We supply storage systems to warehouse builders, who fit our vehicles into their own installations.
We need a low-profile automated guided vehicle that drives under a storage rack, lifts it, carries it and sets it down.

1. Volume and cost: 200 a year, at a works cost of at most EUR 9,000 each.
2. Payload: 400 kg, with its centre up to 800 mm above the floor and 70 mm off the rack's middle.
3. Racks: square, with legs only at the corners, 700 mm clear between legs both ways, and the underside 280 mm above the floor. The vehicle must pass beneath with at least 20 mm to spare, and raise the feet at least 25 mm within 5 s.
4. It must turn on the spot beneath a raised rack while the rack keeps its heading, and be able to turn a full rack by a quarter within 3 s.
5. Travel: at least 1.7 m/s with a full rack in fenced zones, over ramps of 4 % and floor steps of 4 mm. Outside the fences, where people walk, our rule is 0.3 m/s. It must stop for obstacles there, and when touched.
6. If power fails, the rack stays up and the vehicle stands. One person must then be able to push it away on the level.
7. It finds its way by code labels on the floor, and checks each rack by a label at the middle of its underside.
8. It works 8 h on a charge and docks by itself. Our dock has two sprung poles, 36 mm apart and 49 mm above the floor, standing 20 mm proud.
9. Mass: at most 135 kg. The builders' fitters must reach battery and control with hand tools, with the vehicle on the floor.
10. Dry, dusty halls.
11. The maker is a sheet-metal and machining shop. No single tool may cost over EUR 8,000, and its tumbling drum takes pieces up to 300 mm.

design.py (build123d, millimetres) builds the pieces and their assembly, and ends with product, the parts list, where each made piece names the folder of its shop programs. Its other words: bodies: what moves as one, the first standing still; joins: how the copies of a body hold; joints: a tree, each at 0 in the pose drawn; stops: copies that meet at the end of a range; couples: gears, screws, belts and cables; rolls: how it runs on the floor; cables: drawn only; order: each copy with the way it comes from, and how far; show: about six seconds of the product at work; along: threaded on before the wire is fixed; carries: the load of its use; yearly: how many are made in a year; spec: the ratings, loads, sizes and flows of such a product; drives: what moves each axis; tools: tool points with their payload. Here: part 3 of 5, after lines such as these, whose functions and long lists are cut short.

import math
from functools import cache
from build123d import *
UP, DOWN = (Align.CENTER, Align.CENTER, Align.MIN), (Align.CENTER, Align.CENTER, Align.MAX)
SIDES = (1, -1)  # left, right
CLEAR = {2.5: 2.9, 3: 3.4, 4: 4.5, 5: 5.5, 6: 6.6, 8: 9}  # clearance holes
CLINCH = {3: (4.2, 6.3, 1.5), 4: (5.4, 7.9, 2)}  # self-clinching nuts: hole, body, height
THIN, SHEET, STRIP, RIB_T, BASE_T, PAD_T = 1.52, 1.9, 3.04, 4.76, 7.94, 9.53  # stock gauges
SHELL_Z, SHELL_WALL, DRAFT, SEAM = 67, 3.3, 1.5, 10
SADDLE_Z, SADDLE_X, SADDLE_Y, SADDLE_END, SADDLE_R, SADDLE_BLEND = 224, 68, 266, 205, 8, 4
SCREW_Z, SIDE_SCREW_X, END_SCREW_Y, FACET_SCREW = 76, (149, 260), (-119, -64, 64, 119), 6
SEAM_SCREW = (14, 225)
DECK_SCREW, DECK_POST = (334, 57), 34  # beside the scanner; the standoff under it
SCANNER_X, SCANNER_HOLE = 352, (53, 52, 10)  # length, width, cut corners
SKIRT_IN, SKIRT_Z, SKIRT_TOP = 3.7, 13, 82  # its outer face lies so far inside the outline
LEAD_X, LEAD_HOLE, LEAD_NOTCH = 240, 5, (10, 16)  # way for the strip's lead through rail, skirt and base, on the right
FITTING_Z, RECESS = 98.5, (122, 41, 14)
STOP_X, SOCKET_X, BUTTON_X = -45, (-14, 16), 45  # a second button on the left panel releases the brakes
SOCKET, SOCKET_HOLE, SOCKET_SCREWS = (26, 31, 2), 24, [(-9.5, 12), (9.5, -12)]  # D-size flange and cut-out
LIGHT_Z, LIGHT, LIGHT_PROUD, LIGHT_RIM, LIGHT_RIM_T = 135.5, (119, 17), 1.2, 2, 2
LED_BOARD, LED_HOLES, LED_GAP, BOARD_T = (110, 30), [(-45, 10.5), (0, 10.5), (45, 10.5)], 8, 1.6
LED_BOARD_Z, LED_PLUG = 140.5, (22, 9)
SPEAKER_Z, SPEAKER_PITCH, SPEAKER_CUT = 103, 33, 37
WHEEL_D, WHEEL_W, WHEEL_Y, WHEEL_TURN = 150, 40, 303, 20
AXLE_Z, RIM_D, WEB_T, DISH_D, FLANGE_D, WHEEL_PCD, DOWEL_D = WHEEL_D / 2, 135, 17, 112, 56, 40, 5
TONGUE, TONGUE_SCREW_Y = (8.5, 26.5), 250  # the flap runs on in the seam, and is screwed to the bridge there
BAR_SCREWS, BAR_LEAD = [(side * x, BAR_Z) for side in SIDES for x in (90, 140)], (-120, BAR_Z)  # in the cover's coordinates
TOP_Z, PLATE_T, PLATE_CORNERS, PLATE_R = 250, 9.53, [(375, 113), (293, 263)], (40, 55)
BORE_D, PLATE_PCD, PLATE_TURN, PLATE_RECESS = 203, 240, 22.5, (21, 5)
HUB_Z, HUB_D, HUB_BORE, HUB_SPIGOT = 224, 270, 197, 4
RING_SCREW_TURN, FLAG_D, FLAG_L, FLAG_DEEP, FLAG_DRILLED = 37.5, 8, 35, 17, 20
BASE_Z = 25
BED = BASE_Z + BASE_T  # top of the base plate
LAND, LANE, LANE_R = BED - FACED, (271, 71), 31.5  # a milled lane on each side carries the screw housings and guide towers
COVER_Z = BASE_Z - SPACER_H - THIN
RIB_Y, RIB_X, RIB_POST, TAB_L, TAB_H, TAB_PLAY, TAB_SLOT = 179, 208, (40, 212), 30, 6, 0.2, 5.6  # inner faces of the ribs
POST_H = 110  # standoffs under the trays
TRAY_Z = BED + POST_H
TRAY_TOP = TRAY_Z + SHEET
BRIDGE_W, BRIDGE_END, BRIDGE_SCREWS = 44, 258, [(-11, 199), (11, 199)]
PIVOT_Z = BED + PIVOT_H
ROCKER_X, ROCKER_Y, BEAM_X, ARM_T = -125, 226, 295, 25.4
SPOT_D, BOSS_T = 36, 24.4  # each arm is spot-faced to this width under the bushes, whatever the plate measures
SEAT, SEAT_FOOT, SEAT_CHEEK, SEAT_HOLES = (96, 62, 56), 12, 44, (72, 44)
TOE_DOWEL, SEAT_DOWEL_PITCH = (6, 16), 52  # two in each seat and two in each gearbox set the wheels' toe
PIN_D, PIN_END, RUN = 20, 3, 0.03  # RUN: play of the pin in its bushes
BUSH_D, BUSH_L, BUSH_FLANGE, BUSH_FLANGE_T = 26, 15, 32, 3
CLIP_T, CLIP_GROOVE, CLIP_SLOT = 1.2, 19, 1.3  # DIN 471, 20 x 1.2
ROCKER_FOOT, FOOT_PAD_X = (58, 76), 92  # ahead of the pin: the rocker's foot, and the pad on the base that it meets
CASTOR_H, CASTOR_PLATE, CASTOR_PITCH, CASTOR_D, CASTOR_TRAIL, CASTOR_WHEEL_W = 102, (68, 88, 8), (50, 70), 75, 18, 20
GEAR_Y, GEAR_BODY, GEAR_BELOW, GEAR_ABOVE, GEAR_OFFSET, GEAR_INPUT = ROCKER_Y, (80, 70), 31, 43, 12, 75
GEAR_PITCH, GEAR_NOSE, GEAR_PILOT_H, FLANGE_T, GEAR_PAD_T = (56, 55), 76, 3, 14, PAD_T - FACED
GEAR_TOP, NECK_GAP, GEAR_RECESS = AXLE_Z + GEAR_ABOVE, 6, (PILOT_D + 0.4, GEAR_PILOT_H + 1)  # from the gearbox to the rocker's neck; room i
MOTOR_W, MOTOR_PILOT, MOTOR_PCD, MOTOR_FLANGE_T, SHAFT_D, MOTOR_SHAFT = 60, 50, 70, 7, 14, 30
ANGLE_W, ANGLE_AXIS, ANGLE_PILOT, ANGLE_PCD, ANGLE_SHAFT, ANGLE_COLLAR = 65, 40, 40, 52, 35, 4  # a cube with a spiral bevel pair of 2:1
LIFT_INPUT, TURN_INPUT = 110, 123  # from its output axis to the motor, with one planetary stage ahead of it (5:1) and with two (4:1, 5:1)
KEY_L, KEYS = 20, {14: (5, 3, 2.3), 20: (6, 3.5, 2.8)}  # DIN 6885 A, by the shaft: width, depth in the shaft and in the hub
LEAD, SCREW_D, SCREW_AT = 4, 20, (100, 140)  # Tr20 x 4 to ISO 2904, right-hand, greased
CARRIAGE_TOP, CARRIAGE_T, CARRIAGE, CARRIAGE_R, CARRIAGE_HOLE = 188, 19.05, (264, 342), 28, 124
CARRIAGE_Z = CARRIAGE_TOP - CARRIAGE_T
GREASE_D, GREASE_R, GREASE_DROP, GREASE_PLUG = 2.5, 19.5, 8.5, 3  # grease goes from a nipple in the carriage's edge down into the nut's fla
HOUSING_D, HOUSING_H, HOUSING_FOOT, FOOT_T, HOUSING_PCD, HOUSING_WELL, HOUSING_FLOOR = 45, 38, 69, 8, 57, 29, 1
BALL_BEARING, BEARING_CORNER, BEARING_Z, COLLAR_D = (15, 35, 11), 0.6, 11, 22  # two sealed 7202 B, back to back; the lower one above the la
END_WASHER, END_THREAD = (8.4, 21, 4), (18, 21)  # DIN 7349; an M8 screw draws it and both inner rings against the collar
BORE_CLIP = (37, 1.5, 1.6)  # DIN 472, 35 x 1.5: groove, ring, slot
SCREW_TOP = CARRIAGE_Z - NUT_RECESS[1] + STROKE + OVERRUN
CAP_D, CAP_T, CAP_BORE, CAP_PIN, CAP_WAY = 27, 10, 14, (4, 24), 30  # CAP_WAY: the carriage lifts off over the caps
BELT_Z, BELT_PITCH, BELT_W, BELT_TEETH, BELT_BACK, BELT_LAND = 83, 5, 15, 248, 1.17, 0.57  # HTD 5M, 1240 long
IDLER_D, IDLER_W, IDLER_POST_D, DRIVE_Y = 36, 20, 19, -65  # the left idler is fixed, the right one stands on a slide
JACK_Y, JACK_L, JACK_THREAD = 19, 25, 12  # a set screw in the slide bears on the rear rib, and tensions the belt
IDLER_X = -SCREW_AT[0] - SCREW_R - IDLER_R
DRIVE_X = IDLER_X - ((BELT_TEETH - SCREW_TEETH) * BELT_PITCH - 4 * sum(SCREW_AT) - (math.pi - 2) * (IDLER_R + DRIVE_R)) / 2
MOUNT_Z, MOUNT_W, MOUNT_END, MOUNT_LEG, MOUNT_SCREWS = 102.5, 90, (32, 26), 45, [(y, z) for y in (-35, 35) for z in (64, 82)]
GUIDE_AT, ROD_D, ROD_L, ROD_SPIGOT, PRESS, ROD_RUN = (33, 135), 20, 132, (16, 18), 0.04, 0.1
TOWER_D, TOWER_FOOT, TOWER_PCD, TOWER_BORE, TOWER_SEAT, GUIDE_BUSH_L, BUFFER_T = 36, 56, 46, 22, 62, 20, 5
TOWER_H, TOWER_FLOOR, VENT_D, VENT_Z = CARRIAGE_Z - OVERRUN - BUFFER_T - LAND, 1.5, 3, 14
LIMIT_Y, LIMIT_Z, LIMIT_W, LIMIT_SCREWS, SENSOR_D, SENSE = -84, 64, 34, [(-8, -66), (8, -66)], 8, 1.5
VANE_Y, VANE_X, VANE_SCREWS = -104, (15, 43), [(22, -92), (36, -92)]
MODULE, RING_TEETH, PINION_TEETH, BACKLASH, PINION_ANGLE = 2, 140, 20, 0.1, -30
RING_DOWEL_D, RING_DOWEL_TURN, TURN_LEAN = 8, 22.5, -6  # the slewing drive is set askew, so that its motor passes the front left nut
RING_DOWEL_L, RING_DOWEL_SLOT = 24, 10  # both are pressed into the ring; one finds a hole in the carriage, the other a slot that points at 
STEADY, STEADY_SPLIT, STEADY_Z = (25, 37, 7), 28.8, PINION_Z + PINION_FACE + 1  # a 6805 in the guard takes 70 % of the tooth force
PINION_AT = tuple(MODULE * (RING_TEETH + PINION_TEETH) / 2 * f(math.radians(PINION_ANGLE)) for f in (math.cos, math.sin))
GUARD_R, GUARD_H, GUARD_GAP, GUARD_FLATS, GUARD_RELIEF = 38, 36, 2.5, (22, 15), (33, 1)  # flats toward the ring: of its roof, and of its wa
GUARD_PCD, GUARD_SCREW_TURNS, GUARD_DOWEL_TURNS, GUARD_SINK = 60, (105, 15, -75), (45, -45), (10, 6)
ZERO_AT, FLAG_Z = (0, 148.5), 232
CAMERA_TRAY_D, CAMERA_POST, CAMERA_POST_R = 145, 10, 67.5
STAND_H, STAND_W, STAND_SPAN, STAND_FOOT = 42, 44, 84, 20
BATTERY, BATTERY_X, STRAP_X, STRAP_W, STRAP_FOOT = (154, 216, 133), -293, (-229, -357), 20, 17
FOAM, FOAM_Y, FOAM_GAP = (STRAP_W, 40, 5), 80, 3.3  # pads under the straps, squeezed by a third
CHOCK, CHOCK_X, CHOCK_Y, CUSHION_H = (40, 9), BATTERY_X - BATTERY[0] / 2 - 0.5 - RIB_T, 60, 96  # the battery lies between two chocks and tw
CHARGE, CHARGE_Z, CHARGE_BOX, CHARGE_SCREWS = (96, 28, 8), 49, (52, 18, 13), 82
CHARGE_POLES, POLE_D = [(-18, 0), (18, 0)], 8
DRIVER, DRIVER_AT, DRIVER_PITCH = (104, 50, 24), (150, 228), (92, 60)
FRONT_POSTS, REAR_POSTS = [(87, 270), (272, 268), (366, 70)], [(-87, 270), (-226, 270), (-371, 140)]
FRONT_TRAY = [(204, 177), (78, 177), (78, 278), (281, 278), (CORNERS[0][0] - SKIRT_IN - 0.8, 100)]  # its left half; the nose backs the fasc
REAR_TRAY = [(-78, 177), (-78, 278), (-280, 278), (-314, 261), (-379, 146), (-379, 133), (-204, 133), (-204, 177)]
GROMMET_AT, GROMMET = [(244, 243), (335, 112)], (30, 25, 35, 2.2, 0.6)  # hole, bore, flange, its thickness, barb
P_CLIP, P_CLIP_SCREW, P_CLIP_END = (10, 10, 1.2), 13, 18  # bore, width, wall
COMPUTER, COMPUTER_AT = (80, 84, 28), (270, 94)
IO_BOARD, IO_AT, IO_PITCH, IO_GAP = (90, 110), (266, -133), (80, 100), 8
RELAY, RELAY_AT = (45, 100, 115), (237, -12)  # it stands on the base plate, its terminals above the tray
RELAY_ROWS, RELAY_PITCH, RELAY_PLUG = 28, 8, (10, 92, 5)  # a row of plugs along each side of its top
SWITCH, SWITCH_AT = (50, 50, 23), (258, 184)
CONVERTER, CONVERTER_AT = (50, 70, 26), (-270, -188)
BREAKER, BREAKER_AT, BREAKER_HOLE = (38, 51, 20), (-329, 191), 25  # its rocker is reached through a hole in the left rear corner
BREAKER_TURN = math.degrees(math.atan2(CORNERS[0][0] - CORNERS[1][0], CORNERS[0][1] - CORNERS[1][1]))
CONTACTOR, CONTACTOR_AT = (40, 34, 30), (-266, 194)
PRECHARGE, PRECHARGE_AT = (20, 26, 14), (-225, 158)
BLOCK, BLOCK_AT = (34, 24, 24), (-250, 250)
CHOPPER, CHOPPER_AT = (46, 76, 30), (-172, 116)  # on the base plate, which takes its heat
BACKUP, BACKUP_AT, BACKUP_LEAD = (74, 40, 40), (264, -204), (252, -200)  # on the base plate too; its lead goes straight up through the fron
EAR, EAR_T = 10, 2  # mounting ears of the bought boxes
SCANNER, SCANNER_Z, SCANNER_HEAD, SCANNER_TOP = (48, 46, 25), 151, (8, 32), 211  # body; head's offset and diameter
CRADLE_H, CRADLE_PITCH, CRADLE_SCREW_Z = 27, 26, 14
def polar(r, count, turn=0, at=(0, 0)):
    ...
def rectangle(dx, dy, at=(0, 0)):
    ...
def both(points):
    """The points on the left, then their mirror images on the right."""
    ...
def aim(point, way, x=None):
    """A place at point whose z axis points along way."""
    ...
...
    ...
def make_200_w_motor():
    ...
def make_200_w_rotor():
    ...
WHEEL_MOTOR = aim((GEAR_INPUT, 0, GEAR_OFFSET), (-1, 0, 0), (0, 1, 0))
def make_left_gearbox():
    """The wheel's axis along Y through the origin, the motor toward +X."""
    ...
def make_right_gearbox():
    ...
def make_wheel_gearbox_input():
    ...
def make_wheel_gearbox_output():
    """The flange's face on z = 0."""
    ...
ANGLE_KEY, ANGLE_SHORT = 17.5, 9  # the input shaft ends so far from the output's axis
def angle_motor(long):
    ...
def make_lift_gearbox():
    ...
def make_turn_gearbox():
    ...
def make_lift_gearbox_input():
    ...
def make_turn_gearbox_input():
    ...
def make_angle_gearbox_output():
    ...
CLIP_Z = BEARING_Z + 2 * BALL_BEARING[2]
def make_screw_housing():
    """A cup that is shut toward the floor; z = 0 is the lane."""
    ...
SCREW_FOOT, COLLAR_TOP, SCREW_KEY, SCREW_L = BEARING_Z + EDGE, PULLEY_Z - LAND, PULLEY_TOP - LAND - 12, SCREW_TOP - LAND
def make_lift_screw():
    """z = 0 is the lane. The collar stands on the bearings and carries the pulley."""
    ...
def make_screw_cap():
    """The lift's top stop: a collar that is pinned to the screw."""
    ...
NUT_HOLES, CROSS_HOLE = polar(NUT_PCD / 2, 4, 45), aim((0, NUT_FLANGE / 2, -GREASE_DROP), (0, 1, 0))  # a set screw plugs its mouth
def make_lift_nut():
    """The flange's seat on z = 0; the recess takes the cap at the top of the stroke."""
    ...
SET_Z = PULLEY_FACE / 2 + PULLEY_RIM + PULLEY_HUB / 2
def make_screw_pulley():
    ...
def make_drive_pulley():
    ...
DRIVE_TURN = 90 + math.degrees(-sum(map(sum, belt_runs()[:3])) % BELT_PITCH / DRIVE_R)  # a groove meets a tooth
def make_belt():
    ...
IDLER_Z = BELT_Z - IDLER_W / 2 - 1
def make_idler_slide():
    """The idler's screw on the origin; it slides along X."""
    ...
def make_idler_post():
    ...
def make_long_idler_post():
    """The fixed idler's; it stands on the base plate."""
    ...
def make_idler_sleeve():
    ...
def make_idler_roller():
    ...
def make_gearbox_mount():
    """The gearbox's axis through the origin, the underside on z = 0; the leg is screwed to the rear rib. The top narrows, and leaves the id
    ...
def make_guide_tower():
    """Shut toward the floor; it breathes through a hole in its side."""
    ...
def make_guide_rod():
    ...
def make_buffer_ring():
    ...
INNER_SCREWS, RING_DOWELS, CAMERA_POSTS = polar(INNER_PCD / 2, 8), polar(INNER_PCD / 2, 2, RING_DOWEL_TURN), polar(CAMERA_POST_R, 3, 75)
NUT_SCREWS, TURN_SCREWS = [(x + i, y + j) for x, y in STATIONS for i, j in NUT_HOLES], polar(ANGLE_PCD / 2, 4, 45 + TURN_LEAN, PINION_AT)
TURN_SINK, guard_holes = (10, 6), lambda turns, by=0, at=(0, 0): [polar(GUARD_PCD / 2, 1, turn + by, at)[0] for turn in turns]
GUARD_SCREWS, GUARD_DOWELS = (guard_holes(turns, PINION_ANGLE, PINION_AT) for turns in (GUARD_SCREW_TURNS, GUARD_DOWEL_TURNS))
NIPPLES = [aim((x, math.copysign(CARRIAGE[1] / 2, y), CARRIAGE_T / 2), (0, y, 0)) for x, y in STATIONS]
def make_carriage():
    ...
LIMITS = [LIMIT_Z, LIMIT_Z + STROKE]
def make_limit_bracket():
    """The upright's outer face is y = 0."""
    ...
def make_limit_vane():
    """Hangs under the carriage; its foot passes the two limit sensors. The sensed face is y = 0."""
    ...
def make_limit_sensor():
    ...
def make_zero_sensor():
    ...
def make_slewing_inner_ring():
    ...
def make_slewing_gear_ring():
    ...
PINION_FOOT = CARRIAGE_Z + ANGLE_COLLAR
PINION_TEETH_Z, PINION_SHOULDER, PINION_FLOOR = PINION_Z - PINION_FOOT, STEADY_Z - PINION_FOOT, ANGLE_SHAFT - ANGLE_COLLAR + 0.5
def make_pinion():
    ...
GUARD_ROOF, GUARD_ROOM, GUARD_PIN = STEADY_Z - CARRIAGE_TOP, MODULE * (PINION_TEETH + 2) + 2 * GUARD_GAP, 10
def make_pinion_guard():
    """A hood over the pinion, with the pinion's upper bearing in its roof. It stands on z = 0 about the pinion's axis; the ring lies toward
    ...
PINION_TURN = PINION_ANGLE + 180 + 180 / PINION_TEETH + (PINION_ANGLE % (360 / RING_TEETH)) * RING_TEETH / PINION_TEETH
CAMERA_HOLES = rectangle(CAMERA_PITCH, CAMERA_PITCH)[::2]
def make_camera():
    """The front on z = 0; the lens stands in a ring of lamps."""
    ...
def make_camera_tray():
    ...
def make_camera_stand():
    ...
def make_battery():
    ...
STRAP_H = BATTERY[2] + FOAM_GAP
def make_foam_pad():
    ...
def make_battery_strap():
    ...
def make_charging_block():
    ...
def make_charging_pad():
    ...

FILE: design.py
def unit(size, along="y", fins=0, plugs=()):
    """A bought box with two ears; plugs: the sides that carry a row of plugs."""
    x, y, z = size
    with BuildPart() as box:
        extrude(figure(rectangle(x, y), 2), z)
        extrude(figure(rectangle(*((min(x, 18), y + 2 * EAR) if along == "y" else (x + 2 * EAR, min(y, 18)))), 3), EAR_T)
        if fins:
            with Locations((0, 0, z)), GridLocations(0, (y - 10) / (fins - 1), 1, fins):
                Box(x - 10, 3, 4, align=DOWN, mode=Mode.SUBTRACT)
        for i, j in plugs:
            with Locations((i * x / 2, j * y / 2, z / 2 + 1)):
                Box(6 if i else x - 6, 6 if j else y - 6, 10)
        bore(level(ears(size, along=along), EAR_T), CLEAR[4], EAR_T)
    return box.part


def make_servo_driver():
    x, y, z = DRIVER
    with BuildPart() as driver:
        extrude(figure(rectangle(x, y + 2 * EAR), 3), EAR_T)
        extrude(figure(rectangle(x, y), 2), z)
        with Locations((0, 0, z)), GridLocations(0, 7, 1, 6):
            Box(x - 12, 3.5, 5, align=DOWN, mode=Mode.SUBTRACT)
        with Locations((0, 0, z / 2 + 1)):
            Box(x + 6, y - 4, 12)  # plugs at both ends
        bore(level(rectangle(*DRIVER_PITCH), EAR_T), CLEAR[4], EAR_T)
    return driver.part


def make_computer():
    return unit(COMPUTER, fins=9, plugs=[(1, 0)])


def make_safety_relay():
    with BuildPart() as relay:
        add(unit(RELAY))
        with Locations(*level(polar(RELAY_ROWS / 2, 2), RELAY[2])):
            Box(*RELAY_PLUG, align=UP)
    return relay.part


def make_network_switch():
    return unit(SWITCH, plugs=[(1, 0), (-1, 0)])


def make_converter():
    return unit(CONVERTER, fins=8, plugs=[(1, 0), (-1, 0)])


def make_main_breaker():
    """The rocker on +X, the terminals behind."""
    with BuildPart() as breaker:
        add(unit(BREAKER, plugs=[(-1, 0)]))
        with Locations((BREAKER[0] / 2, 0, BREAKER[2] / 2)):
            Box(8, 20, 12)
    return breaker.part


def make_contactor():
    return unit(CONTACTOR, "x", plugs=[(0, 1), (0, -1)])


def make_precharge_module():
    return unit(PRECHARGE)


def make_braking_chopper():
    return unit(CHOPPER, "x", fins=9, plugs=[(0, 1)])


def make_bus_block():
    return unit(BLOCK, "x", plugs=[(0, -1)])


def make_backup_battery():
    return unit(BACKUP, "x")


IO_HOLES, GROMMETS = rectangle(*IO_PITCH, IO_AT), both(GROMMET_AT) + [(-GROMMET_AT[0][0], -GROMMET_AT[0][1])]
CRADLE_HOLES = polar(CRADLE_PITCH / 2, 2)
CRADLES = [Pos(SCANNER_X, 0), Rot(0, 0, 180) * REAR_SCANNER]
CRADLE_SCREWS = [tuple((at * Pos(*p)).position)[:2] for at in CRADLES for p in CRADLE_HOLES]
DRIVERS = both([DRIVER_AT]) + both([(-DRIVER_AT[0], DRIVER_AT[1])])
DRIVER_SCREWS = [p for at in DRIVERS for p in rectangle(*DRIVER_PITCH, at)]
FRONT_SCREWS = ears(COMPUTER, COMPUTER_AT) + ears(SWITCH, SWITCH_AT)
LEFT_SCREWS = polar((BREAKER[1] + EAR) / 2, 2, BREAKER_TURN + 90, BREAKER_AT) + ears(CONTACTOR, CONTACTOR_AT, "x") + ears(PRECHARGE, PRECHARGE_AT) + ears(BLOCK, BLOCK_AT, "x")
RIGHT_SCREWS = ears(CONVERTER, CONVERTER_AT)
TRAY_NUTS = [DRIVER_SCREWS[:8] + FRONT_SCREWS + CRADLE_SCREWS[:2], DRIVER_SCREWS[8:12] + LEFT_SCREWS, DRIVER_SCREWS[12:] + RIGHT_SCREWS + CRADLE_SCREWS[2:]]  # front, left, right


def tray(corners, holes):
    with BuildPart() as sheet:
        extrude(figure(corners, 4), SHEET)
        for points, d in holes:
            bore(level(points, SHEET), d, SHEET)
    return sheet.part


def make_front_tray():
    (x, y), half = RELAY_AT, RELAY[1] / 2 + EAR + 1
    notch = [(FRONT_TRAY[0][0], y - half), (x + RELAY[0] / 2 + 2, y - half), (x + RELAY[0] / 2 + 2, y + half), (FRONT_TRAY[0][0], y + half)]  # the relay lifts out through it
    return tray(FRONT_TRAY + [(x, -y) for x, y in FRONT_TRAY[::-1]] + notch,
                [(both(FRONT_POSTS), CLEAR[5]), (TRAY_NUTS[0], CLINCH[4][0]), (IO_HOLES + both([DECK_SCREW]), CLINCH[3][0]), (GROMMETS[:4], GROMMET[0]), ([BACKUP_LEAD], LEAD_HOLE)])


def make_left_tray():
    return tray(REAR_TRAY, [(REAR_POSTS, CLEAR[5]), (TRAY_NUTS[1], CLINCH[4][0])])


def make_right_tray():
    return tray([(x, -y) for x, y in REAR_TRAY], [(both(REAR_POSTS)[3:], CLEAR[5]), (TRAY_NUTS[2], CLINCH[4][0]), (GROMMETS[4:], GROMMET[0])])


def make_grommet():
    (hole, inside, flange), (lip, barb) = (d / 2 for d in GROMMET[:3]), GROMMET[3:]
    with BuildPart() as grommet:
        add(turned([(inside, -3), (hole - barb, -3), (hole + barb, -barb), (hole + barb, 0), (hole, 0), (hole, SHEET), (flange, SHEET), (flange, SHEET + lip, 1), (inside, SHEET + lip, 1)]))
    return grommet.part


def make_cable_clip():
    """A P-clip, drawn closed; the cables run along Y."""
    d, wide, t = P_CLIP
    with BuildPart() as clip:
        with BuildSketch(Plane.XZ):
            Rectangle(P_CLIP_END, 2 * t, align=(Align.MIN, Align.MIN))
            with Locations((0, d / 2 + t)):
                Circle(d / 2 + t)
                Circle(d / 2, mode=Mode.SUBTRACT)
        extrude(amount=wide / 2, both=True)
        fillet(clip.edges().filter_by(Axis.Z).group_by(Axis.X)[-1], 4)
        bore([(P_CLIP_SCREW, 0, 2 * t)], 4.4, 2 * t)
    return clip.part


def board(size, holes):
    with BuildPart() as pcb:
        extrude(figure(rectangle(*size), 2), BOARD_T)
        bore(level(holes, BOARD_T), 3.2, BOARD_T)
    return pcb.part


def make_io_board():
    return board(IO_BOARD, rectangle(*IO_PITCH))


def make_light_board():
    return board(LED_BOARD, LED_HOLES)


SCANNER_UP = SCANNER_Z - TRAY_Z - SHEET  # its foot above the tray
SCANNER_HOLES = [aim((i * CRADLE_PITCH / 2, side * SCANNER[1] / 2, CRADLE_SCREW_Z), (0, side, 0)) for side in SIDES for i in SIDES]


def make_scanner_cradle():
    """The front screws are the pivot, the rear ones stand in slots for the tilt."""
    long, half = SCANNER[0], SCANNER[1] / 2 - SHEET
    with BuildPart() as cradle:
        extrude(figure(rectangle(long, 2 * half)), SHEET)
        for side in SIDES:
            leg(fold(Plane.XY, (-side * long / 2, side * half), (side * long / 2, side * half), 90, SHEET, SHEET), long, CRADLE_H - 2 * SHEET, SHEET)
        with BuildSketch(Plane.XZ):
            with Locations((CRADLE_PITCH / 2, SCANNER_UP + CRADLE_SCREW_Z)):
                Circle(CLEAR[3] / 2)
            with Locations((-CRADLE_PITCH / 2, SCANNER_UP + CRADLE_SCREW_Z)):
                SlotCenterToCenter(2, CLEAR[3], rotation=90)
        extrude(amount=SCANNER[1], both=True, mode=Mode.SUBTRACT)
        bore(level(CRADLE_HOLES, SHEET), CLEAR[4], SHEET)
    return cradle.part


def make_scanner():
    """The housing, with the spine that rises behind the optics."""
    long, wide, high = SCANNER
    with BuildPart() as scanner:
        extrude(figure(rectangle(long, wide), 4), high)
        extrude(Pos(0, 0, high) * figure(rectangle(14, 22, (8 - long / 2, 0)), 3), SCANNER_TOP - SCANNER_Z - high - 6)
        blind(SCANNER_HOLES, 3, 6, 8)
    return scanner.part


def make_scanner_head():
    with BuildPart() as head:
        Cylinder(SCANNER_HEAD[1] / 2, SCANNER_TOP - SCANNER_Z - SCANNER[2], align=UP)
        fillet(head.edges().group_by(Axis.Z)[-1], 1.5)
    return head.part


def make_speaker():
    """The front on z = 0, facing +Z."""
    with BuildPart() as speaker:
        extrude(figure(rectangle(40, 40), 3), -2)
        add(turned([(0, -2), (SPEAKER_CUT / 2 - 1, -2), (15, -9), (15, -18), (0, -18)]))
        add(turned([(0, 0), (16, 0), (6, -5), (0, -3.5)]), mode=Mode.SUBTRACT)
        bore(level(rectangle(SPEAKER_PITCH, SPEAKER_PITCH), 0), 3.2, 2)
    return speaker.part


# ======== Panel fittings, bought; each has the panel's face on z = 0
STOP_TRAVEL, BUTTON_TRAVEL = 4, 2


def make_stop_body():
    with BuildPart() as body:
        add(turned([(9.1, 4), (14.75, 4, 1), (14.75, 0), (11, 0), (11, -13), (0, -13), (0, -8), (9.1, -8)]))
    return body.part


def make_stop_head():
    with BuildPart() as head:
        add(turned([(0, STOP_TRAVEL - 7.9), (9, STOP_TRAVEL - 7.9), (9, 4 + STOP_TRAVEL), (14.5, 4 + STOP_TRAVEL), (14.5, 16, 2), (0, 16.5)]))
    return head.part


def make_stop_nut():
    with BuildPart() as nut:
        add(ring(22, 29, 6))
        with PolarLocations(14.5, 12):
            Cylinder(1.4, 6, align=UP, mode=Mode.SUBTRACT)
    return nut.part


def make_stop_contacts():
    with BuildPart() as contacts:
        extrude(Pos(0, 0, -13) * figure(rectangle(29, 29), 2), -6)
        with Locations((0, 5, -19), (0, -5, -19)):
            Box(34, 9.7, 28, align=DOWN)
    return contacts.part


def make_button_body():
    with BuildPart() as body:
        add(turned([(7.35, 2), (10.2, 2), (11, 1.2), (11, 0), (9.5, 0), (9.5, -16), (8.5, -16), (8.5, -30), (0, -30), (0, -1 - BUTTON_TRAVEL), (7.35, -1 - BUTTON_TRAVEL)]))
    return body.part


def make_button_cap():
    with BuildPart() as cap:
        add(turned([(0, -1), (7.25, -1), (7.25, 2.2, 0.3), (0, 2.2)]))
    return cap.part


def socket(port):
    with BuildPart() as body:
        extrude(figure(rectangle(*SOCKET[:2]), 3.5), SOCKET[2])
        Cylinder(SOCKET_HOLE / 2 - 0.2, 18, align=DOWN)
        extrude(Pos(0, 0, SOCKET[2]) * figure(rectangle(17, 18), 4), -0.8, mode=Mode.SUBTRACT)
        with Locations((0, 0, SOCKET[2])):
            Box(*port, 13, align=DOWN, mode=Mode.SUBTRACT)
        bore(level(SOCKET_SCREWS, SOCKET[2]), CLEAR[2.5], SOCKET[2])
    return body.part


def make_network_socket():
    return socket((11.8, 9))  # RJ45


def make_usb_socket():
    return socket((8.5, 8))  # USB B


# ======== Standard parts
def hexagon(flats, z, high, mode=Mode.ADD):
    with BuildSketch(Plane.XY.offset(z), mode=Mode.PRIVATE) as section:
        RegularPolygon(flats / 2, 6, major_radius=False)
    extrude(section.sketch, high, mode=mode)

@cache
def fastener(name):
    """A screw by its name: the face that bears on the work is z = 0, the shank points down."""
    standard, size = name.split()
    d, long = map(float, size[1:].split("x"))
    shank = [(0, -long), (0.38 * d, -long), (d / 2, 0.12 * d - long)]
    if standard == "ISO4762":
        r, high, key = {3: 5.5, 4: 7, 5: 8.5, 6: 10, 8: 13}[d] / 2, d, {3: 2.5, 4: 3, 5: 4, 6: 5, 8: 6}[d]
        head = [(d / 2, 0), (r, 0), (r, 0.9 * d), (0.9 * r, d), (0, d)]
    elif standard == "ISO7380":
        r, high, key = {2.5: 4.7, 3: 5.7, 4: 7.6, 5: 9.5, 6: 10.5, 8: 14}[d] / 2, 0.55 * d, {2.5: 1.5, 3: 2, 4: 2.5, 5: 3, 6: 4, 8: 5}[d]
        head = [(d / 2, 0), (r, 0), (r, 0.15 * high), (0.85 * r, 0.55 * high), (0.5 * r, high), (0, high)]
    else:
        high, key, head = 0, d / 2, [(d / 2, 0), (0, 0)]
    with BuildPart() as screw:
        add(turned(shank + head))
        if standard == "ISO4017":
            hexagon({4: 7}[d], 0, 0.7 * d)
        else:
            hexagon(key, high, -0.45 * d, Mode.SUBTRACT)
    return screw.part


def make_nut(d, flats, high):
    with BuildPart() as nut:
        hexagon(flats, 0, high)
        Cylinder(d / 2, high, align=UP, mode=Mode.SUBTRACT)
    return nut.part


def make_clinch_nut(d):
    hole, body, high = CLINCH[d]
    with BuildPart() as nut:
        add(turned([(d / 2, -0.9), (hole / 2, -0.9), (hole / 2, 0), (body / 2, 0), (body / 2, high), (d / 2, high)]))
    return nut.part


def make_spring_pin(d, long):
    """ISO 8752, as it sits in its hole; it runs down from z = 0, the slot toward +X."""
    with BuildPart() as pin:
        add(turned([(0.3 * d, 0), (0.4 * d, 0), (d / 2, -0.75), (d / 2, 0.75 - long), (0.4 * d, -long), (0.3 * d, -long)]))
        Box(d, 0.12 * d, long, align=(Align.MIN, Align.CENTER, Align.MAX), mode=Mode.SUBTRACT)
    return pin.part


def make_grease_nipple():
    """DIN 71412 A, M6; the hexagon's underside on z = 0."""
    with BuildPart() as nipple:
        add(turned([(1.25, -5.5), (2.4, -5.5), (3, -4.9), (3, 3), (2.45, 4.4), (2.45, 5.8), (3.25, 6.8), (3.25, 7.9), (1.6, 10.5), (0, 10.5), (0, 0), (1.25, 0)]))
        hexagon(7, 0, 3)
    return nipple.part


def make_dowel(d, long):
    with BuildPart() as dowel:
        Cylinder(d / 2, long, align=UP)
        chamfer(dowel.edges().filter_by(GeomType.CIRCLE), d / 10)
    return dowel.part


def make_standoff(d, flats, high, stud):
    with BuildPart() as post:
        hexagon(flats, 0, high)
        Cylinder(d / 2, stud, align=DOWN)
        bore([(0, 0, high)], d, min(2 * d, high - 2))
    return post.part


def make_key(shaft):
    """DIN 6885 A, along Z; its sole on x = 0."""
    wide = KEYS[shaft][0]
    with BuildPart() as key:
        with BuildSketch(Plane.YZ):
            SlotOverall(KEY_L, wide, rotation=90)
        extrude(amount=wide)
    return key.part


def make_flanged_bush():
    a, b, low = PIN_D / 2, BUSH_D / 2, BUSH_FLANGE_T - BUSH_L
    with BuildPart() as bush:
        add(turned([(a + 0.6, low), (b - 0.6, low), (b, low + 0.6), (b, 0), (BUSH_FLANGE / 2, 0), (BUSH_FLANGE / 2, BUSH_FLANGE_T), (a + 0.6, BUSH_FLANGE_T), (a, BUSH_FLANGE_T - 0.6), (a, low + 0.6)]))
    return bush.part


def circlip(inside, outside, lugs, t):
    with BuildPart() as clip:
        with BuildSketch():
            Circle(outside / 2)
            with Locations((4, -lugs), (-4, -lugs)):
                Circle(1.9)
            Circle(inside / 2, mode=Mode.SUBTRACT)
            if lugs < inside / 2 + 1:
                with Locations((4, -lugs), (-4, -lugs)):
                    Circle(1.9)
            Rectangle(4.6, outside, align=(Align.CENTER, Align.MAX), mode=Mode.SUBTRACT)
            with Locations((4, -lugs), (-4, -lugs)):
                Circle(0.9, mode=Mode.SUBTRACT)
        extrude(amount=t)
    return clip.part


def make_pin_circlip():
    return circlip(CLIP_GROOVE, CLIP_GROOVE + 5, 11, CLIP_T)


def make_bore_circlip():
    return circlip(BORE_CLIP[0] - 7, BORE_CLIP[0], 14.5, BORE_CLIP[1])


def bearing_ring(d, r):
    """A ring of a 7202, from its bore or outside d to the gap at r; the balls are drawn as a ridge"""
    wide = BALL_BEARING[2]
    with BuildPart() as race:
        add(turned([(d / 2, 0), (r, 0), (r, 3), (r + 2.5, wide / 2), (r, wide - 3), (r, wide), (d / 2, wide)]))
        chamfer([edge for edge in race.edges().filter_by(GeomType.CIRCLE) if math.isclose(edge.radius, d / 2)], BEARING_CORNER)
    return race.part


def make_bearing_inner_ring():
    return bearing_ring(BALL_BEARING[0], 11.5)


def make_bearing_outer_ring():
    return bearing_ring(BALL_BEARING[1], 11.55)


# ======== Where the copies stand
ENDS = [Location(), Rot(0, 0, 180)]
FLIP = Rot(180, 0, 0)
stand = lambda points, z: [Pos(x, y, z) for x, y in points]
each = lambda places, *moves: [place * move for place in places for move in moves]
PIVOTS = [aim((ROCKER_X, side * ROCKER_Y, PIVOT_Z), (0, -1, 0), (1, 0, 0)) for side in SIDES] + [aim((BEAM_X, 0, PIVOT_Z), (1, 0, 0), (0, 1, 0))]
SEATS = stand(both([(ROCKER_X, ROCKER_Y)]), BED) + [Pos(BEAM_X, 0, BED) * Rot(0, 0, 90)]
GEARBOXES = stand(both([(0, GEAR_Y)]), AXLE_Z)
WHEELS = [aim((0, side * (WHEEL_Y - WHEEL_W), AXLE_Z), (0, side, 0), (1, 0, 0)) * Rot(0, 0, WHEEL_TURN) for side in SIDES]
FLANGES = each(WHEELS, Pos(0, 0, WHEEL_W - WEB_T + WHEEL_RECESS))
LIFT_GEAR, TURN_GEAR = aim((DRIVE_X, DRIVE_Y, MOUNT_Z + RIB_T), (0, 0, -1), (-1, 0, 0)), Pos(*PINION_AT, CARRIAGE_Z) * Rot(0, 0, TURN_LEAN)
LIFT_OUTPUT, TURN_OUTPUT = Pos(DRIVE_X, DRIVE_Y, MOUNT_Z + RIB_T) * Rot(0, 0, DRIVE_TURN) * FLIP, Pos(*PINION_AT, CARRIAGE_Z) * Rot(0, 0, PINION_TURN)
MOTORS = [GEARBOXES[0] * WHEEL_MOTOR, GEARBOXES[1] * WHEEL_MOTOR * Rot(0, 0, 180), LIFT_GEAR * angle_motor(LIFT_INPUT), TURN_GEAR * angle_motor(TURN_INPUT)]
station = lambda z: [Pos(x, y, z) * ENDS[y < 0] for x, y in STATIONS]  # the nuts' grease holes lie outward, the set screws inward
PULLEYS = station(BELT_Z) + [Pos(DRIVE_X, DRIVE_Y, BELT_Z) * Rot(0, 0, DRIVE_TURN)]
SLIDES = stand(IDLERS[1:], BED)
CAMERAS = [Pos(0, 0, BED + STAND_H + SHEET) * Rot(0, 0, 90) * FLIP, Pos(0, 0, CARRIAGE_TOP + CAMERA_POST)]
BRIDGES = each(ENDS, Pos(0, BRIDGE_Y, BRIDGE_Z))
COVERS = [aim((0, side * WHEEL_Y, 0), (0, side, 0), (-side, 0, 0)) for side in SIDES]
fitting = lambda x: PANELS[1] * Pos(x, FITTING_Z)
BUTTONS = (fitting(BUTTON_X), PANELS[0] * Pos(BUTTON_X, FITTING_Z))  # on, and brake release
STOPS, SOCKETS, SPEAKER = [fitting(STOP_X), ENDS[1] * REAR_STOP * Rot(0, 0, 90)], [fitting(x) for x in SOCKET_X], PANELS[0] * Pos(0, SPEAKER_Z, -THIN)
LIGHT_BOARDS = each(PANELS, Pos(0, LED_BOARD_Z, -LED_GAP - BOARD_T))
SCANNERS, CHARGER = each(CRADLES, Pos(0, 0, SCANNER_Z)), ENDS[1] * CHARGE_AT
SHELL_FACE = Pos(0, 0, SKIRT_IN - (SCREW_Z - SHELL_Z - 3) * math.tan(math.radians(DRAFT)))
AT = {
    "Base plate": [Pos(0, 0, BASE_Z)],
    "Side rib": [aim((0, y, BED), (0, -1, 0), (1, 0, 0)) for y in (RIB_Y + RIB_T, -RIB_Y)],
    "Front rib": [aim((RIB_X, 0, BED), (1, 0, 0), (0, 1, 0))], "Rear rib": [aim((-RIB_X - RIB_T, 0, BED), (1, 0, 0), (0, 1, 0))],
    "Battery chock": [aim((CHOCK_X, side * CHOCK_Y, BED), (1, 0, 0), (0, 1, 0)) for side in SIDES],
    "Skirt nut": each(SHELL_SCREWS + FASCIA_SCREWS + each(ENDS[1:], *SHELL_SCREWS, *END_SCREWS), Pos(0, 0, -SHEET) * FLIP) + under(both([DECK_SCREW]), TRAY_Z),
    "Front skirt": ENDS[:1], "Rear skirt": ENDS[1:], "Contact strip": ENDS, "Bumper rail": ENDS,
    "Rail screw": [end * p * Pos(0, 0, -SHEET) * FLIP for end in ENDS for p in RAIL_SCREWS] + each(COVERS, *[Pos(x, y, -THIN) * FLIP for x, y in BAR_SCREWS]),
    "Lead bush": [end * p * Pos(0, 0, -SHEET) * FLIP for end, p in zip(ENDS, LEADS[::-1])] + each(COVERS, Pos(*BAR_LEAD, -THIN) * FLIP) + stand([BACKUP_LEAD], TRAY_TOP),
    "Seam bridge": BRIDGES, "Bridge screw": each(BRIDGES, *[aim((x, STRIP, z - BRIDGE_Z), (0, 1, 0)) for x, z in BRIDGE_SCREWS]),
    "Pivot seat": SEATS, "Stop pad": each(SEATS, Pos(0, 0, SEAT_FOOT)) + [aim((-RIB_X - RIB_T, side * CHOCK_Y, BED + CUSHION_H), (-1, 0, 0), (0, 1, 0)) for side in SIDES]
    + stand(both([(ROCKER_X + FOOT_PAD_X, ROCKER_Y)]), BED),
    "Seat screw": stand(SEAT_SCREWS, BED + SEAT_FOOT), "Seat dowel": stand(SEAT_DOWELS, BASE_Z),
    "Pivot pin": PIVOTS, "Pin circlip": each(PIVOTS, Pos(0, 0, CLIP_AT), FLIP * Pos(0, 0, CLIP_AT)), "Pivot bush": each(PIVOTS, Pos(0, 0, BOSS_T / 2), FLIP * Pos(0, 0, BOSS_T / 2)),
    "Rocker": PIVOTS[:2], "Castor beam": PIVOTS[2:],
    "Gearbox pad": stand(both([(0, GEAR_Y)]), GEAR_TOP), "Front castor pad": stand(CASTORS[2:], CASTOR_H),
    "Rear castor pad": [Pos(*CASTORS[0], CASTOR_H), Pos(*CASTORS[1], CASTOR_H) * Rot(0, 0, 180)],
    "Castor plate": stand(CASTORS, 0), "Castor fork": stand(CASTORS, 0),
    "Castor wheel": each(stand(CASTORS, 0), *[CASTOR_AXLE * Pos(0, 0, side * (CASTOR_WHEEL_W / 2 + 2)) for side in SIDES]),
    "Castor screw": each(stand(CASTORS, CASTOR_UNDER), *under(CASTOR_HOLES, 0)),
    "Left gearbox": GEARBOXES[:1], "Right gearbox": GEARBOXES[1:], "Wheel gearbox input": MOTORS[:2], "Wheel gearbox output": FLANGES,
    "Gearbox screw": each(GEARBOXES, *stand(GEAR_HOLES, GEAR_ABOVE + GEAR_PAD_T)), "Gearbox dowel": each(GEARBOXES, *stand(GEAR_DOWELS, GEAR_ABOVE - TOE_DOWEL[1] / 2)),
    "400 W motor": MOTORS[:3], "400 W rotor": MOTORS[:3], "200 W motor": MOTORS[3:], "200 W rotor": MOTORS[3:],
    "Motor screw": each(MOTORS, *[Pos(x, y, -MOTOR_FLANGE_T) * FLIP for x, y in MOTOR_HOLES]), "Clamp screw": each(MOTORS, CLAMP_SCREW),
    "Wheel hub": WHEELS, "Tread": WHEELS, "Wheel screw": each(WHEELS, *stand(WHEEL_SCREWS, WHEEL_W - WHEEL_SINK[1])), "Wheel dowel": each(FLANGES, *stand(WHEEL_DOWELS, -8)),
    "Screw housing": stand(STATIONS, LAND), "Housing screw": stand(HOUSING_SCREWS, LAND + FOOT_T),
    "Bearing inner ring": (BEARINGS := each(stand(STATIONS, LAND + BEARING_Z), Location(), Pos(0, 0, BALL_BEARING[2]))), "Bearing outer ring": BEARINGS,
    "End washer": stand(STATIONS, LAND + BEARING_Z - END_WASHER[2]), "End screw": under(STATIONS, LAND + BEARING_Z - END_WASHER[2]),
    "Bore circlip": stand(STATIONS, LAND + CLIP_Z), "Lift screw": station(LAND),
    "Screw key": each(station(LAND), Pos(SCREW_D / 2 - KEYS[SCREW_D][1], 0, SCREW_KEY)), "Key": each([LIFT_OUTPUT, TURN_OUTPUT], Pos(SHAFT_D / 2 - KEYS[SHAFT_D][1], 0, ANGLE_KEY)),
    "Screw pulley": PULLEYS[:4], "Drive pulley": PULLEYS[4:],
    "Set screw": [p * aim((0, -r - 8, SET_Z), (0, -1, 0)) for p, r in zip(PULLEYS, [SCREW_D / 2] * 4 + [SHAFT_D / 2 - 0.01])],
    "Screw cap": stand(STATIONS, SCREW_TOP), "Cap pin": each(stand(STATIONS, SCREW_TOP), aim((CAP_PIN[1] / 2, 0, CAP_T / 2), (1, 0, 0), (0, 0, 1))), "Belt": [Pos(0, 0, BELT_Z)],
    "Idler slide": SLIDES, "Slide screw": stand(SLIDE_SCREWS, BED + PAD_T), "Idler post": stand(IDLERS[1:], BED + PAD_T), "Long idler post": stand(IDLERS[:1], BED),
    "Jack screw": each(SLIDES, aim((JACK_L - RIB_X - IDLER_X, JACK_Y, PAD_T / 2), (1, 0, 0))),
    "Idler sleeve": stand(IDLERS, IDLER_Z), "Idler roller": stand(IDLERS, IDLER_Z), "Idler screw": stand(IDLERS[1:], IDLER_Z + IDLER_W + 2), "Long idler screw": stand(IDLERS[:1], IDLER_Z + IDLER_W + 2),
    "Gearbox mount": [Pos(DRIVE_X, DRIVE_Y, MOUNT_Z)], "Mount screw": [aim((-RIB_X - RIB_T, DRIVE_Y + y, z), (-1, 0, 0)) for y, z in MOUNT_SCREWS],
    "Lift gearbox": [LIFT_GEAR], "Lift gearbox input": MOTORS[2:3], "Lift gearbox output": [LIFT_OUTPUT], "Lift gearbox screw": each([LIFT_GEAR], *stand(ANGLE_HOLES, RIB_T)),
    "Guide tower": stand(GUIDES, LAND), "Tower screw": stand(TOWER_SCREWS, LAND + FOOT_T), "Buffer ring": stand(GUIDES, LAND + TOWER_H),
    "Guide bush": each(stand(GUIDES, LAND + TOWER_H), Pos(0, 0, -TOWER_SEAT), Pos(0, 0, -GUIDE_BUSH_L)), "Guide rod": stand(GUIDES, CARRIAGE_Z),
    "Carriage": [Pos(0, 0, CARRIAGE_Z)], "Lift nut": station(CARRIAGE_Z), "Grease nipple": each([Pos(0, 0, CARRIAGE_Z)], *NIPPLES), "Grease plug": each(station(CARRIAGE_Z), CROSS_HOLE), "Nut screw": stand(NUT_SCREWS, CARRIAGE_TOP),
    "Limit bracket": [Pos(0, LIMIT_Y, BED)], "Limit sensor": [aim((0, LIMIT_Y + STRIP, z), (0, -1, 0)) for z in LIMITS],
    "Limit vane": [Pos(0, VANE_Y, CARRIAGE_Z)], "Vane screw": under(VANE_SCREWS, CARRIAGE_Z - SHEET),
    "Bracket screw": stand(LIMIT_SCREWS, BED + STRIP) + stand(STAND_SCREWS + STRAP_SCREWS, BED + SHEET),
    "Turn gearbox": [TURN_GEAR], "Turn gearbox input": MOTORS[3:], "Turn gearbox output": [TURN_OUTPUT], "Turn gearbox screw": stand(TURN_SCREWS, CARRIAGE_TOP - TURN_SINK[1]),
    "Pinion": [TURN_OUTPUT * Pos(0, 0, ANGLE_COLLAR)], "Pinion washer": stand([PINION_AT], PINION_FOOT + PINION_FLOOR), "Pinion screw": stand([PINION_AT], PINION_FOOT + PINION_FLOOR + 1.2),
    "Pinion inner ring": stand([PINION_AT], STEADY_Z), "Pinion outer ring": stand([PINION_AT], STEADY_Z), "Pinion guard": [Pos(*PINION_AT, CARRIAGE_TOP) * Rot(0, 0, PINION_ANGLE)],
    "Guard screw": stand(GUARD_SCREWS, CARRIAGE_TOP + GUARD_H - GUARD_SINK[1]), "Guard dowel": stand(GUARD_DOWELS, CARRIAGE_TOP - GUARD_PIN),
    "Slewing inner ring": [Pos(0, 0, CARRIAGE_TOP)], "Slewing gear ring": [Pos(0, 0, CARRIAGE_TOP)], "Ring screw": under(INNER_SCREWS, CARRIAGE_Z), "Ring dowel": stand(RING_DOWELS, CARRIAGE_TOP - RING_DOWEL_L / 2),
    "Hub": [Pos(0, 0, HUB_Z)], "Hub screw": stand(RING_SCREWS, HUB_Z + HUB_H - HUB_RECESS[1]), "Zero flag": [Pos(0, 0, HUB_Z) * FLAG_HOLE * Pos(0, 0, -FLAG_DEEP)], "Zero sensor": stand([ZERO_AT], CARRIAGE_Z),
    "Top plate": [Pos(0, 0, TOP_Z - PLATE_T)], "Plate screw": stand(PLATE_SCREWS, TOP_Z - PLATE_RECESS[1]),
    "Camera": CAMERAS, "Camera screw": each(CAMERAS, *stand(CAMERA_HOLES, SHEET)), "Camera stand": [Pos(0, 0, BED)],
    "Camera tray": CAMERAS[1:], "Camera post": stand(CAMERA_POSTS, CARRIAGE_TOP), "Camera tray screw": stand(CAMERA_POSTS, CARRIAGE_TOP + CAMERA_POST + SHEET),
    "Battery": [Pos(BATTERY_X, 0, BED)], "Battery strap": [Pos(x, 0, BED) * Rot(0, 0, 90) for x in STRAP_X], "Foam pad": stand([p for x in STRAP_X for p in both([(x, FOAM_Y)])], BED + STRAP_H),
    "Charging block": [CHARGER], "Charging pad": each([CHARGER], *stand(CHARGE_POLES, CHARGE[2])), "Charging screw": each([CHARGER], *[Pos(side * CHARGE_SCREWS / 2, 0, CHARGE[2] - 4) for side in SIDES]),
    "Tray post": stand(POSTS, BED), "Tray screw": stand(POSTS, TRAY_TOP), "Front tray": [Pos(0, 0, TRAY_Z)], "Left tray": [Pos(0, 0, TRAY_Z)], "Right tray": [Pos(0, 0, TRAY_Z)],
    "Clinch nut": under(sum(TRAY_NUTS, []), TRAY_Z) + each(each(ENDS[1:], *CHARGE_HOLES), Pos(0, 0, -SHEET) * FLIP),
    "Cable clip": P_CLIPS, "Clip screw": each(P_CLIPS, Pos(P_CLIP_SCREW, 0, 2 * P_CLIP[2])),
    "Grommet": stand(GROMMETS, TRAY_Z), "Servo driver": stand(DRIVERS, TRAY_TOP),
    "Computer": stand([COMPUTER_AT], TRAY_TOP), "Safety relay": stand([RELAY_AT], BED), "Network switch": stand([SWITCH_AT], TRAY_TOP), "Converter": stand([CONVERTER_AT], TRAY_TOP),
    "Main breaker": [Pos(*BREAKER_AT, TRAY_TOP) * Rot(0, 0, BREAKER_TURN)], "Contactor": stand([CONTACTOR_AT], TRAY_TOP), "Precharge module": stand([PRECHARGE_AT], TRAY_TOP),
    "Bus block": stand([BLOCK_AT], TRAY_TOP), "Backup battery": stand([BACKUP_AT], BED), "Braking chopper": stand([CHOPPER_AT], BED), "Chopper screw": stand(BASE_UNIT_SCREWS[:2], BED + EAR_T), "Relay screw": stand(BASE_UNIT_SCREWS[2:], BED + EAR_T),
    "Unit screw": stand(DRIVER_SCREWS + FRONT_SCREWS + LEFT_SCREWS + RIGHT_SCREWS, TRAY_TOP + EAR_T) + stand(CRADLE_SCREWS, TRAY_TOP + SHEET),
    "IO board": stand([IO_AT], TRAY_Z + IO_GAP), "Light board": LIGHT_BOARDS,
    "Board standoff": stand(IO_HOLES, TRAY_Z) + each(PANELS, *[Pos(x, y) * FLIP for x, y in LED_POSTS]),
    "Board screw": stand(IO_HOLES, TRAY_Z + IO_GAP + BOARD_T) + each(LIGHT_BOARDS, *[Pos(x, y) * FLIP for x, y in LED_HOLES]),
    "Scanner cradle": each(CRADLES, Pos(0, 0, TRAY_TOP)), "Scanner": SCANNERS, "Scanner head": each(SCANNERS, Pos(SCANNER_HEAD[0], 0, SCANNER[2])), "Scanner screw": each(SCANNERS, *each(SCANNER_HOLES, Pos(0, 0, SHEET))),
    "Fascia": ENDS[:1], "Speaker panel": PANELS[:1], "Control panel": PANELS[1:], "Fascia screw": each(FASCIA_SCREWS, Pos(0, 0, THIN)),
    "Light bar": each(PANELS, Pos(0, LIGHT_Z, -THIN - LIGHT_RIM_T)), "Speaker": [SPEAKER], "Speaker screw": each(PANELS[:1], *stand(SPEAKER_HOLES, 0)), "Speaker nut": each(PANELS[:1], *[Pos(x, y, -THIN - 2) * FLIP for x, y in SPEAKER_HOLES]),
    "Stop body": STOPS, "Stop head": STOPS, "Stop nut": [at * Pos(0, 0, -t) * FLIP for at, t in zip(STOPS, (THIN, SHEET))], "Stop contacts": STOPS,
    "Button body": BUTTONS, "Button cap": BUTTONS, "Button nut": each(BUTTONS, Pos(0, 0, -THIN) * FLIP),
    "Network socket": SOCKETS[:1], "USB socket": SOCKETS[1:], "Socket screw": each(PANELS[1:], *stand(SOCKET_HOLES, SOCKET[2])),
    "Front shell": ENDS[:1], "Rear shell": ENDS[1:], "Deck post": stand(both([DECK_SCREW]), TRAY_TOP), "Deck screw": stand(both([DECK_SCREW]), DECK_SCREW_Z),
    "Shell screw": each(SHELL_SCREWS + each(ENDS[1:], *SHELL_SCREWS, *END_SCREWS), SHELL_FACE), "Seam screw": each(ENDS, *stand(both([SEAM_SCREW]), SADDLE_Z)),
    "Wheel cover": COVERS, "Side bar": COVERS, "Side strip": COVERS, "Cover spacer": stand(COVER_SCREWS, COVER_Z + THIN), "Cover screw": under(COVER_SCREWS, COVER_Z),
    "Tongue screw": stand(both([(0, TONGUE_SCREW_Y)]), SADDLE_Z - SHELL_WALL + THIN),
}
# Screws from M5 up, the set screws and the bumper's screws go in with medium thread locker.
SCREWS = {
    "Rail screw": "ISO7380 M3x6", "Bridge screw": "ISO7380 M4x8", "Seat screw": "ISO4762 M8x20", "Castor screw": "ISO4762 M8x16", "Gearbox screw": "ISO4762 M6x20",
    "Motor screw": "ISO4762 M5x16", "Clamp screw": "ISO4762 M4x12", "Wheel screw": "ISO4762 M6x20", "Housing screw": "ISO4762 M6x16", "Set screw": "ISO4026 M5x8", "Grease plug": f"ISO4026 M3x{GREASE_PLUG}", "End screw": "ISO7380 M8x20",
    "Slide screw": "ISO4762 M6x16", "Idler screw": "ISO4762 M8x60", "Long idler screw": "ISO4762 M8x70", "Mount screw": "ISO7380 M5x10", "Lift gearbox screw": "ISO4762 M5x16", "Tower screw": "ISO4762 M5x16",
    "Nut screw": "ISO4762 M5x30", "Vane screw": "ISO7380 M4x12", "Bracket screw": "ISO7380 M5x10", "Turn gearbox screw": "ISO4762 M5x25", "Pinion screw": "ISO7380 M5x12",
    "Ring screw": "ISO4762 M8x35", "Hub screw": "ISO4762 M8x20", "Plate screw": "ISO7380 M8x20", "Camera screw": "ISO7380 M3x6", "Camera tray screw": "ISO7380 M4x8",
    "Charging screw": "ISO7380 M4x8", "Tray screw": "ISO7380 M5x10", "Unit screw": "ISO7380 M4x6", "Board screw": "ISO7380 M3x6", "Scanner screw": "ISO7380 M3x6",
    "Fascia screw": "ISO7380 M3x6", "Speaker screw": "ISO7380 M3x8", "Socket screw": "ISO7380 M2.5x6", "Shell screw": "ISO7380 M3x8", "Seam screw": "ISO7380 M3x8", "Cover screw": "ISO4017 M4x12",
    "Tongue screw": "ISO7380 M3x6", "Guard screw": "ISO4762 M5x40", "Clip screw": "ISO7380 M4x8", "Jack screw": f"ISO4026 M5x{JACK_L}", "Chopper screw": "ISO7380 M4x8", "Relay screw": "ISO7380 M4x8", "Deck screw": "ISO7380 M3x8",
}


def copies(name, piece=None):
    piece = fastener(SCREWS[name]) if piece is None else piece
    return [place * piece for place in AT[name]]


if __name__ == "__main__":
    assembly = Compound(children=[
        *copies("Base plate", make_base_plate()),  # Base plate
        *copies("Side rib", make_side_rib()),  # Side rib
        *copies("Front rib", make_front_rib()),  # Front rib
        *copies("Rear rib", make_rear_rib()),  # Rear rib

        *copies("Battery chock", make_battery_chock()),  # Battery chock
        *copies("Skirt nut", make_clinch_nut(3)),  # Skirt nut
        *copies("Front skirt", make_front_skirt()),  # Front skirt
        *copies("Rear skirt", make_rear_skirt()),  # Rear skirt
        *copies("Contact strip", make_contact_strip()),  # Contact strip
        *copies("Bumper rail", make_bumper_rail()),  # Bumper rail
        *copies("Rail screw"),  # Rail screw
        *copies("Lead bush", make_lead_bush()),  # Lead bush
        *copies("Side bar", make_side_bar()),  # Side bar
        *copies("Side strip", make_side_strip()),  # Side strip
        *copies("Seam bridge", make_seam_bridge()),  # Seam bridge
        *copies("Bridge screw"),  # Bridge screw
        *copies("Pivot seat", make_pivot_seat()),  # Pivot seat
        *copies("Stop pad", make_stop_pad()),  # Stop pad
        *copies("Seat screw"),  # Seat screw
        *copies("Seat dowel", make_dowel(*TOE_DOWEL)),  # Seat dowel
        *copies("Pivot pin", make_pivot_pin()),  # Pivot pin
        *copies("Pin circlip", make_pin_circlip()),  # Pin circlip
        *copies("Pivot bush", make_flanged_bush()),  # Pivot bush
        *copies("Rocker", make_rocker()),  # Rocker
        *copies("Castor beam", make_castor_beam()),  # Castor beam
        *copies("Gearbox pad", make_gearbox_pad()),  # Gearbox pad
        *copies("Front castor pad", make_front_castor_pad()),  # Front castor pad
        *copies("Rear castor pad", make_rear_castor_pad()),  # Rear castor pad
        *copies("Castor plate", make_castor_plate()),  # Castor plate
        *copies("Castor fork", make_castor_fork()),  # Castor fork
        *copies("Castor wheel", make_castor_wheel()),  # Castor wheel
        *copies("Castor screw"),  # Castor screw
        *copies("Left gearbox", make_left_gearbox()),  # Left gearbox
        *copies("Right gearbox", make_right_gearbox()),  # Right gearbox
        *copies("Wheel gearbox input", make_wheel_gearbox_input()),  # Wheel gearbox input
        *copies("Wheel gearbox output", make_wheel_gearbox_output()),  # Wheel gearbox output
        *copies("Gearbox screw"),  # Gearbox screw
        *copies("Gearbox dowel", make_dowel(*TOE_DOWEL)),  # Gearbox dowel
        *copies("400 W motor", make_400_w_motor()),  # 400 W motor
        *copies("400 W rotor", make_400_w_rotor()),  # 400 W rotor
        *copies("200 W motor", make_200_w_motor()),  # 200 W motor
        *copies("200 W rotor", make_200_w_rotor()),  # 200 W rotor
        *copies("Motor screw"),  # Motor screw
        *copies("Clamp screw"),  # Clamp screw
        *copies("Wheel hub", make_wheel_hub()),  # Wheel hub
        *copies("Tread", make_tread()),  # Tread
        *copies("Wheel screw"),  # Wheel screw
        *copies("Wheel dowel", make_dowel(DOWEL_D, 20)),  # Wheel dowel
        *copies("Screw housing", make_screw_housing()),  # Screw housing
        *copies("Housing screw"),  # Housing screw
        *copies("End washer", ring(*END_WASHER)),  # End washer
        *copies("End screw"),  # End screw
        *copies("Bearing inner ring", make_bearing_inner_ring()),  # Bearing inner ring
        *copies("Bearing outer ring", make_bearing_outer_ring()),  # Bearing outer ring
        *copies("Bore circlip", make_bore_circlip()),  # Bore circlip
        *copies("Lift screw", make_lift_screw()),  # Lift screw
        *copies("Screw key", make_key(SCREW_D)),  # Screw key
        *copies("Key", make_key(SHAFT_D)),  # Key
        *copies("Screw pulley", make_screw_pulley()),  # Screw pulley
        *copies("Drive pulley", make_drive_pulley()),  # Drive pulley
        *copies("Set screw"),  # Set screw
        *copies("Screw cap", make_screw_cap()),  # Screw cap
        *copies("Cap pin", make_spring_pin(*CAP_PIN)),  # Cap pin
        *copies("Belt", make_belt()),  # Belt
        *copies("Idler slide", make_idler_slide()),  # Idler slide
        *copies("Slide screw"),  # Slide screw
        *copies("Jack screw"),  # Jack screw
        *copies("Idler post", make_idler_post()),  # Idler post
        *copies("Long idler post", make_long_idler_post()),  # Long idler post
        *copies("Idler sleeve", make_idler_sleeve()),  # Idler sleeve
        *copies("Idler roller", make_idler_roller()),  # Idler roller
        *copies("Idler screw"),  # Idler screw
        *copies("Long idler screw"),  # Long idler screw
        *copies("Gearbox mount", make_gearbox_mount()),  # Gearbox mount
        *copies("Mount screw"),  # Mount screw
        *copies("Lift gearbox", make_lift_gearbox()),  # Lift gearbox
        *copies("Lift gearbox input", make_lift_gearbox_input()),  # Lift gearbox input
        *copies("Lift gearbox output", make_angle_gearbox_output()),  # Lift gearbox output
        *copies("Lift gearbox screw"),  # Lift gearbox screw
        *copies("Guide tower", make_guide_tower()),  # Guide tower
        *copies("Tower screw"),  # Tower screw
        *copies("Buffer ring", make_buffer_ring()),  # Buffer ring
        *copies("Guide bush", ring(ROD_D, BUSH_D, GUIDE_BUSH_L, 0.6)),  # Guide bush
        *copies("Guide rod", make_guide_rod()),  # Guide rod
        *copies("Carriage", make_carriage()),  # Carriage
        *copies("Lift nut", make_lift_nut()),  # Lift nut
        *copies("Grease nipple", make_grease_nipple()),  # Grease nipple
        *copies("Grease plug"),  # Grease plug
        *copies("Nut screw"),  # Nut screw
        *copies("Limit bracket", make_limit_bracket()),  # Limit bracket
        *copies("Limit sensor", make_limit_sensor()),  # Limit sensor
        *copies("Limit vane", make_limit_vane()),  # Limit vane
        *copies("Vane screw"),  # Vane screw
        *copies("Bracket screw"),  # Bracket screw
        *copies("Turn gearbox", make_turn_gearbox()),  # Turn gearbox
        *copies("Turn gearbox input", make_turn_gearbox_input()),  # Turn gearbox input
        *copies("Turn gearbox output", make_angle_gearbox_output()),  # Turn gearbox output
        *copies("Turn gearbox screw"),  # Turn gearbox screw
        *copies("Pinion", make_pinion()),  # Pinion
        *copies("Pinion washer", ring(5.3, 19, 1.2)),  # Pinion washer
        *copies("Pinion screw"),  # Pinion screw
        *copies("Pinion inner ring", ring(STEADY[0], STEADY_SPLIT, STEADY[2])),  # Pinion inner ring
        *copies("Pinion outer ring", ring(STEADY_SPLIT + 0.2, *STEADY[1:], 0.3)),  # Pinion outer ring
        *copies("Pinion guard", make_pinion_guard()),  # Pinion guard
        *copies("Guard screw"),  # Guard screw
        *copies("Guard dowel", make_dowel(DOWEL_D, 2 * GUARD_PIN)),  # Guard dowel
        *copies("Slewing inner ring", make_slewing_inner_ring()),  # Slewing inner ring
        *copies("Slewing gear ring", make_slewing_gear_ring()),  # Slewing gear ring
        *copies("Ring screw"),  # Ring screw
        *copies("Ring dowel", make_dowel(RING_DOWEL_D, RING_DOWEL_L)),  # Ring dowel
        *copies("Hub", make_hub()),  # Hub
        *copies("Hub screw"),  # Hub screw
        *copies("Zero flag", make_dowel(FLAG_D, FLAG_L)),  # Zero flag
        *copies("Zero sensor", make_zero_sensor()),  # Zero sensor
        *copies("Top plate", make_top_plate()),  # Top plate
        *copies("Plate screw"),  # Plate screw
        *copies("Camera", make_camera()),  # Camera
        *copies("Camera screw"),  # Camera screw
        *copies("Camera stand", make_camera_stand()),  # Camera stand
        *copies("Camera tray", make_camera_tray()),  # Camera tray
        *copies("Camera post", make_standoff(4, 7, CAMERA_POST, 8)),  # Camera post
        *copies("Camera tray screw"),  # Camera tray screw
        *copies("Battery", make_battery()),  # Battery
        *copies("Battery strap", make_battery_strap()),  # Battery strap
        *copies("Foam pad", make_foam_pad()),  # Foam pad
        *copies("Charging block", make_charging_block()),  # Charging block
        *copies("Charging pad", make_charging_pad()),  # Charging pad
        *copies("Charging screw"),  # Charging screw
        *copies("Tray post", make_standoff(5, 8, POST_H, 8)),  # Tray post
        *copies("Tray screw"),  # Tray screw
        *copies("Front tray", make_front_tray()),  # Front tray
        *copies("Left tray", make_left_tray()),  # Left tray
        *copies("Right tray", make_right_tray()),  # Right tray
        *copies("Clinch nut", make_clinch_nut(4)),  # Clinch nut
        *copies("Cable clip", make_cable_clip()),  # Cable clip
        *copies("Clip screw"),  # Clip screw
        *copies("Grommet", make_grommet()),  # Grommet
        *copies("Servo driver", make_servo_driver()),  # Servo driver
        *copies("Computer", make_computer()),  # Computer
        *copies("Safety relay", make_safety_relay()),  # Safety relay
        *copies("Relay screw"),  # Relay screw
        *copies("Network switch", make_network_switch()),  # Network switch
        *copies("Converter", make_converter()),  # Converter
        *copies("Main breaker", make_main_breaker()),  # Main breaker
        *copies("Contactor", make_contactor()),  # Contactor
        *copies("Precharge module", make_precharge_module()),  # Precharge module
        *copies("Braking chopper", make_braking_chopper()),  # Braking chopper
        *copies("Chopper screw"),  # Chopper screw
        *copies("Bus block", make_bus_block()),  # Bus block
        *copies("Backup battery", make_backup_battery()),  # Backup battery
        *copies("Unit screw"),  # Unit screw
        *copies("IO board", make_io_board()),  # IO board
        *copies("Light board", make_light_board()),  # Light board
        *copies("Board standoff", ring(3, 4.2, LED_GAP)),  # Board standoff
        *copies("Board screw"),  # Board screw
        *copies("Scanner cradle", make_scanner_cradle()),  # Scanner cradle
        *copies("Scanner", make_scanner()),  # Scanner
        *copies("Scanner head", make_scanner_head()),  # Scanner head
        *copies("Scanner screw"),  # Scanner screw
        *copies("Fascia", make_fascia()),  # Fascia
        *copies("Speaker panel", make_speaker_panel()),  # Speaker panel
        *copies("Control panel", make_control_panel()),  # Control panel
        *copies("Fascia screw"),  # Fascia screw
        *copies("Light bar", make_light_bar()),  # Light bar
        *copies("Speaker", make_speaker()),  # Speaker
        *copies("Speaker screw"),  # Speaker screw
        *copies("Speaker nut", make_nut(3, 5.5, 2.4)),  # Speaker nut
        *copies("Stop body", make_stop_body()),  # Stop body
        *copies("Stop head", make_stop_head()),  # Stop head
        *copies("Stop nut", make_stop_nut()),  # Stop nut
        *copies("Stop contacts", make_stop_contacts()),  # Stop contacts
        *copies("Button body", make_button_body()),  # Button body
        *copies("Button cap", make_button_cap()),  # Button cap
        *copies("Button nut", make_nut(19, 22, 3)),  # Button nut
        *copies("Network socket", make_network_socket()),  # Network socket
        *copies("USB socket", make_usb_socket()),  # USB socket
        *copies("Socket screw"),  # Socket screw
        *copies("Front shell", make_front_shell()),  # Front shell
        *copies("Rear shell", make_rear_shell()),  # Rear shell
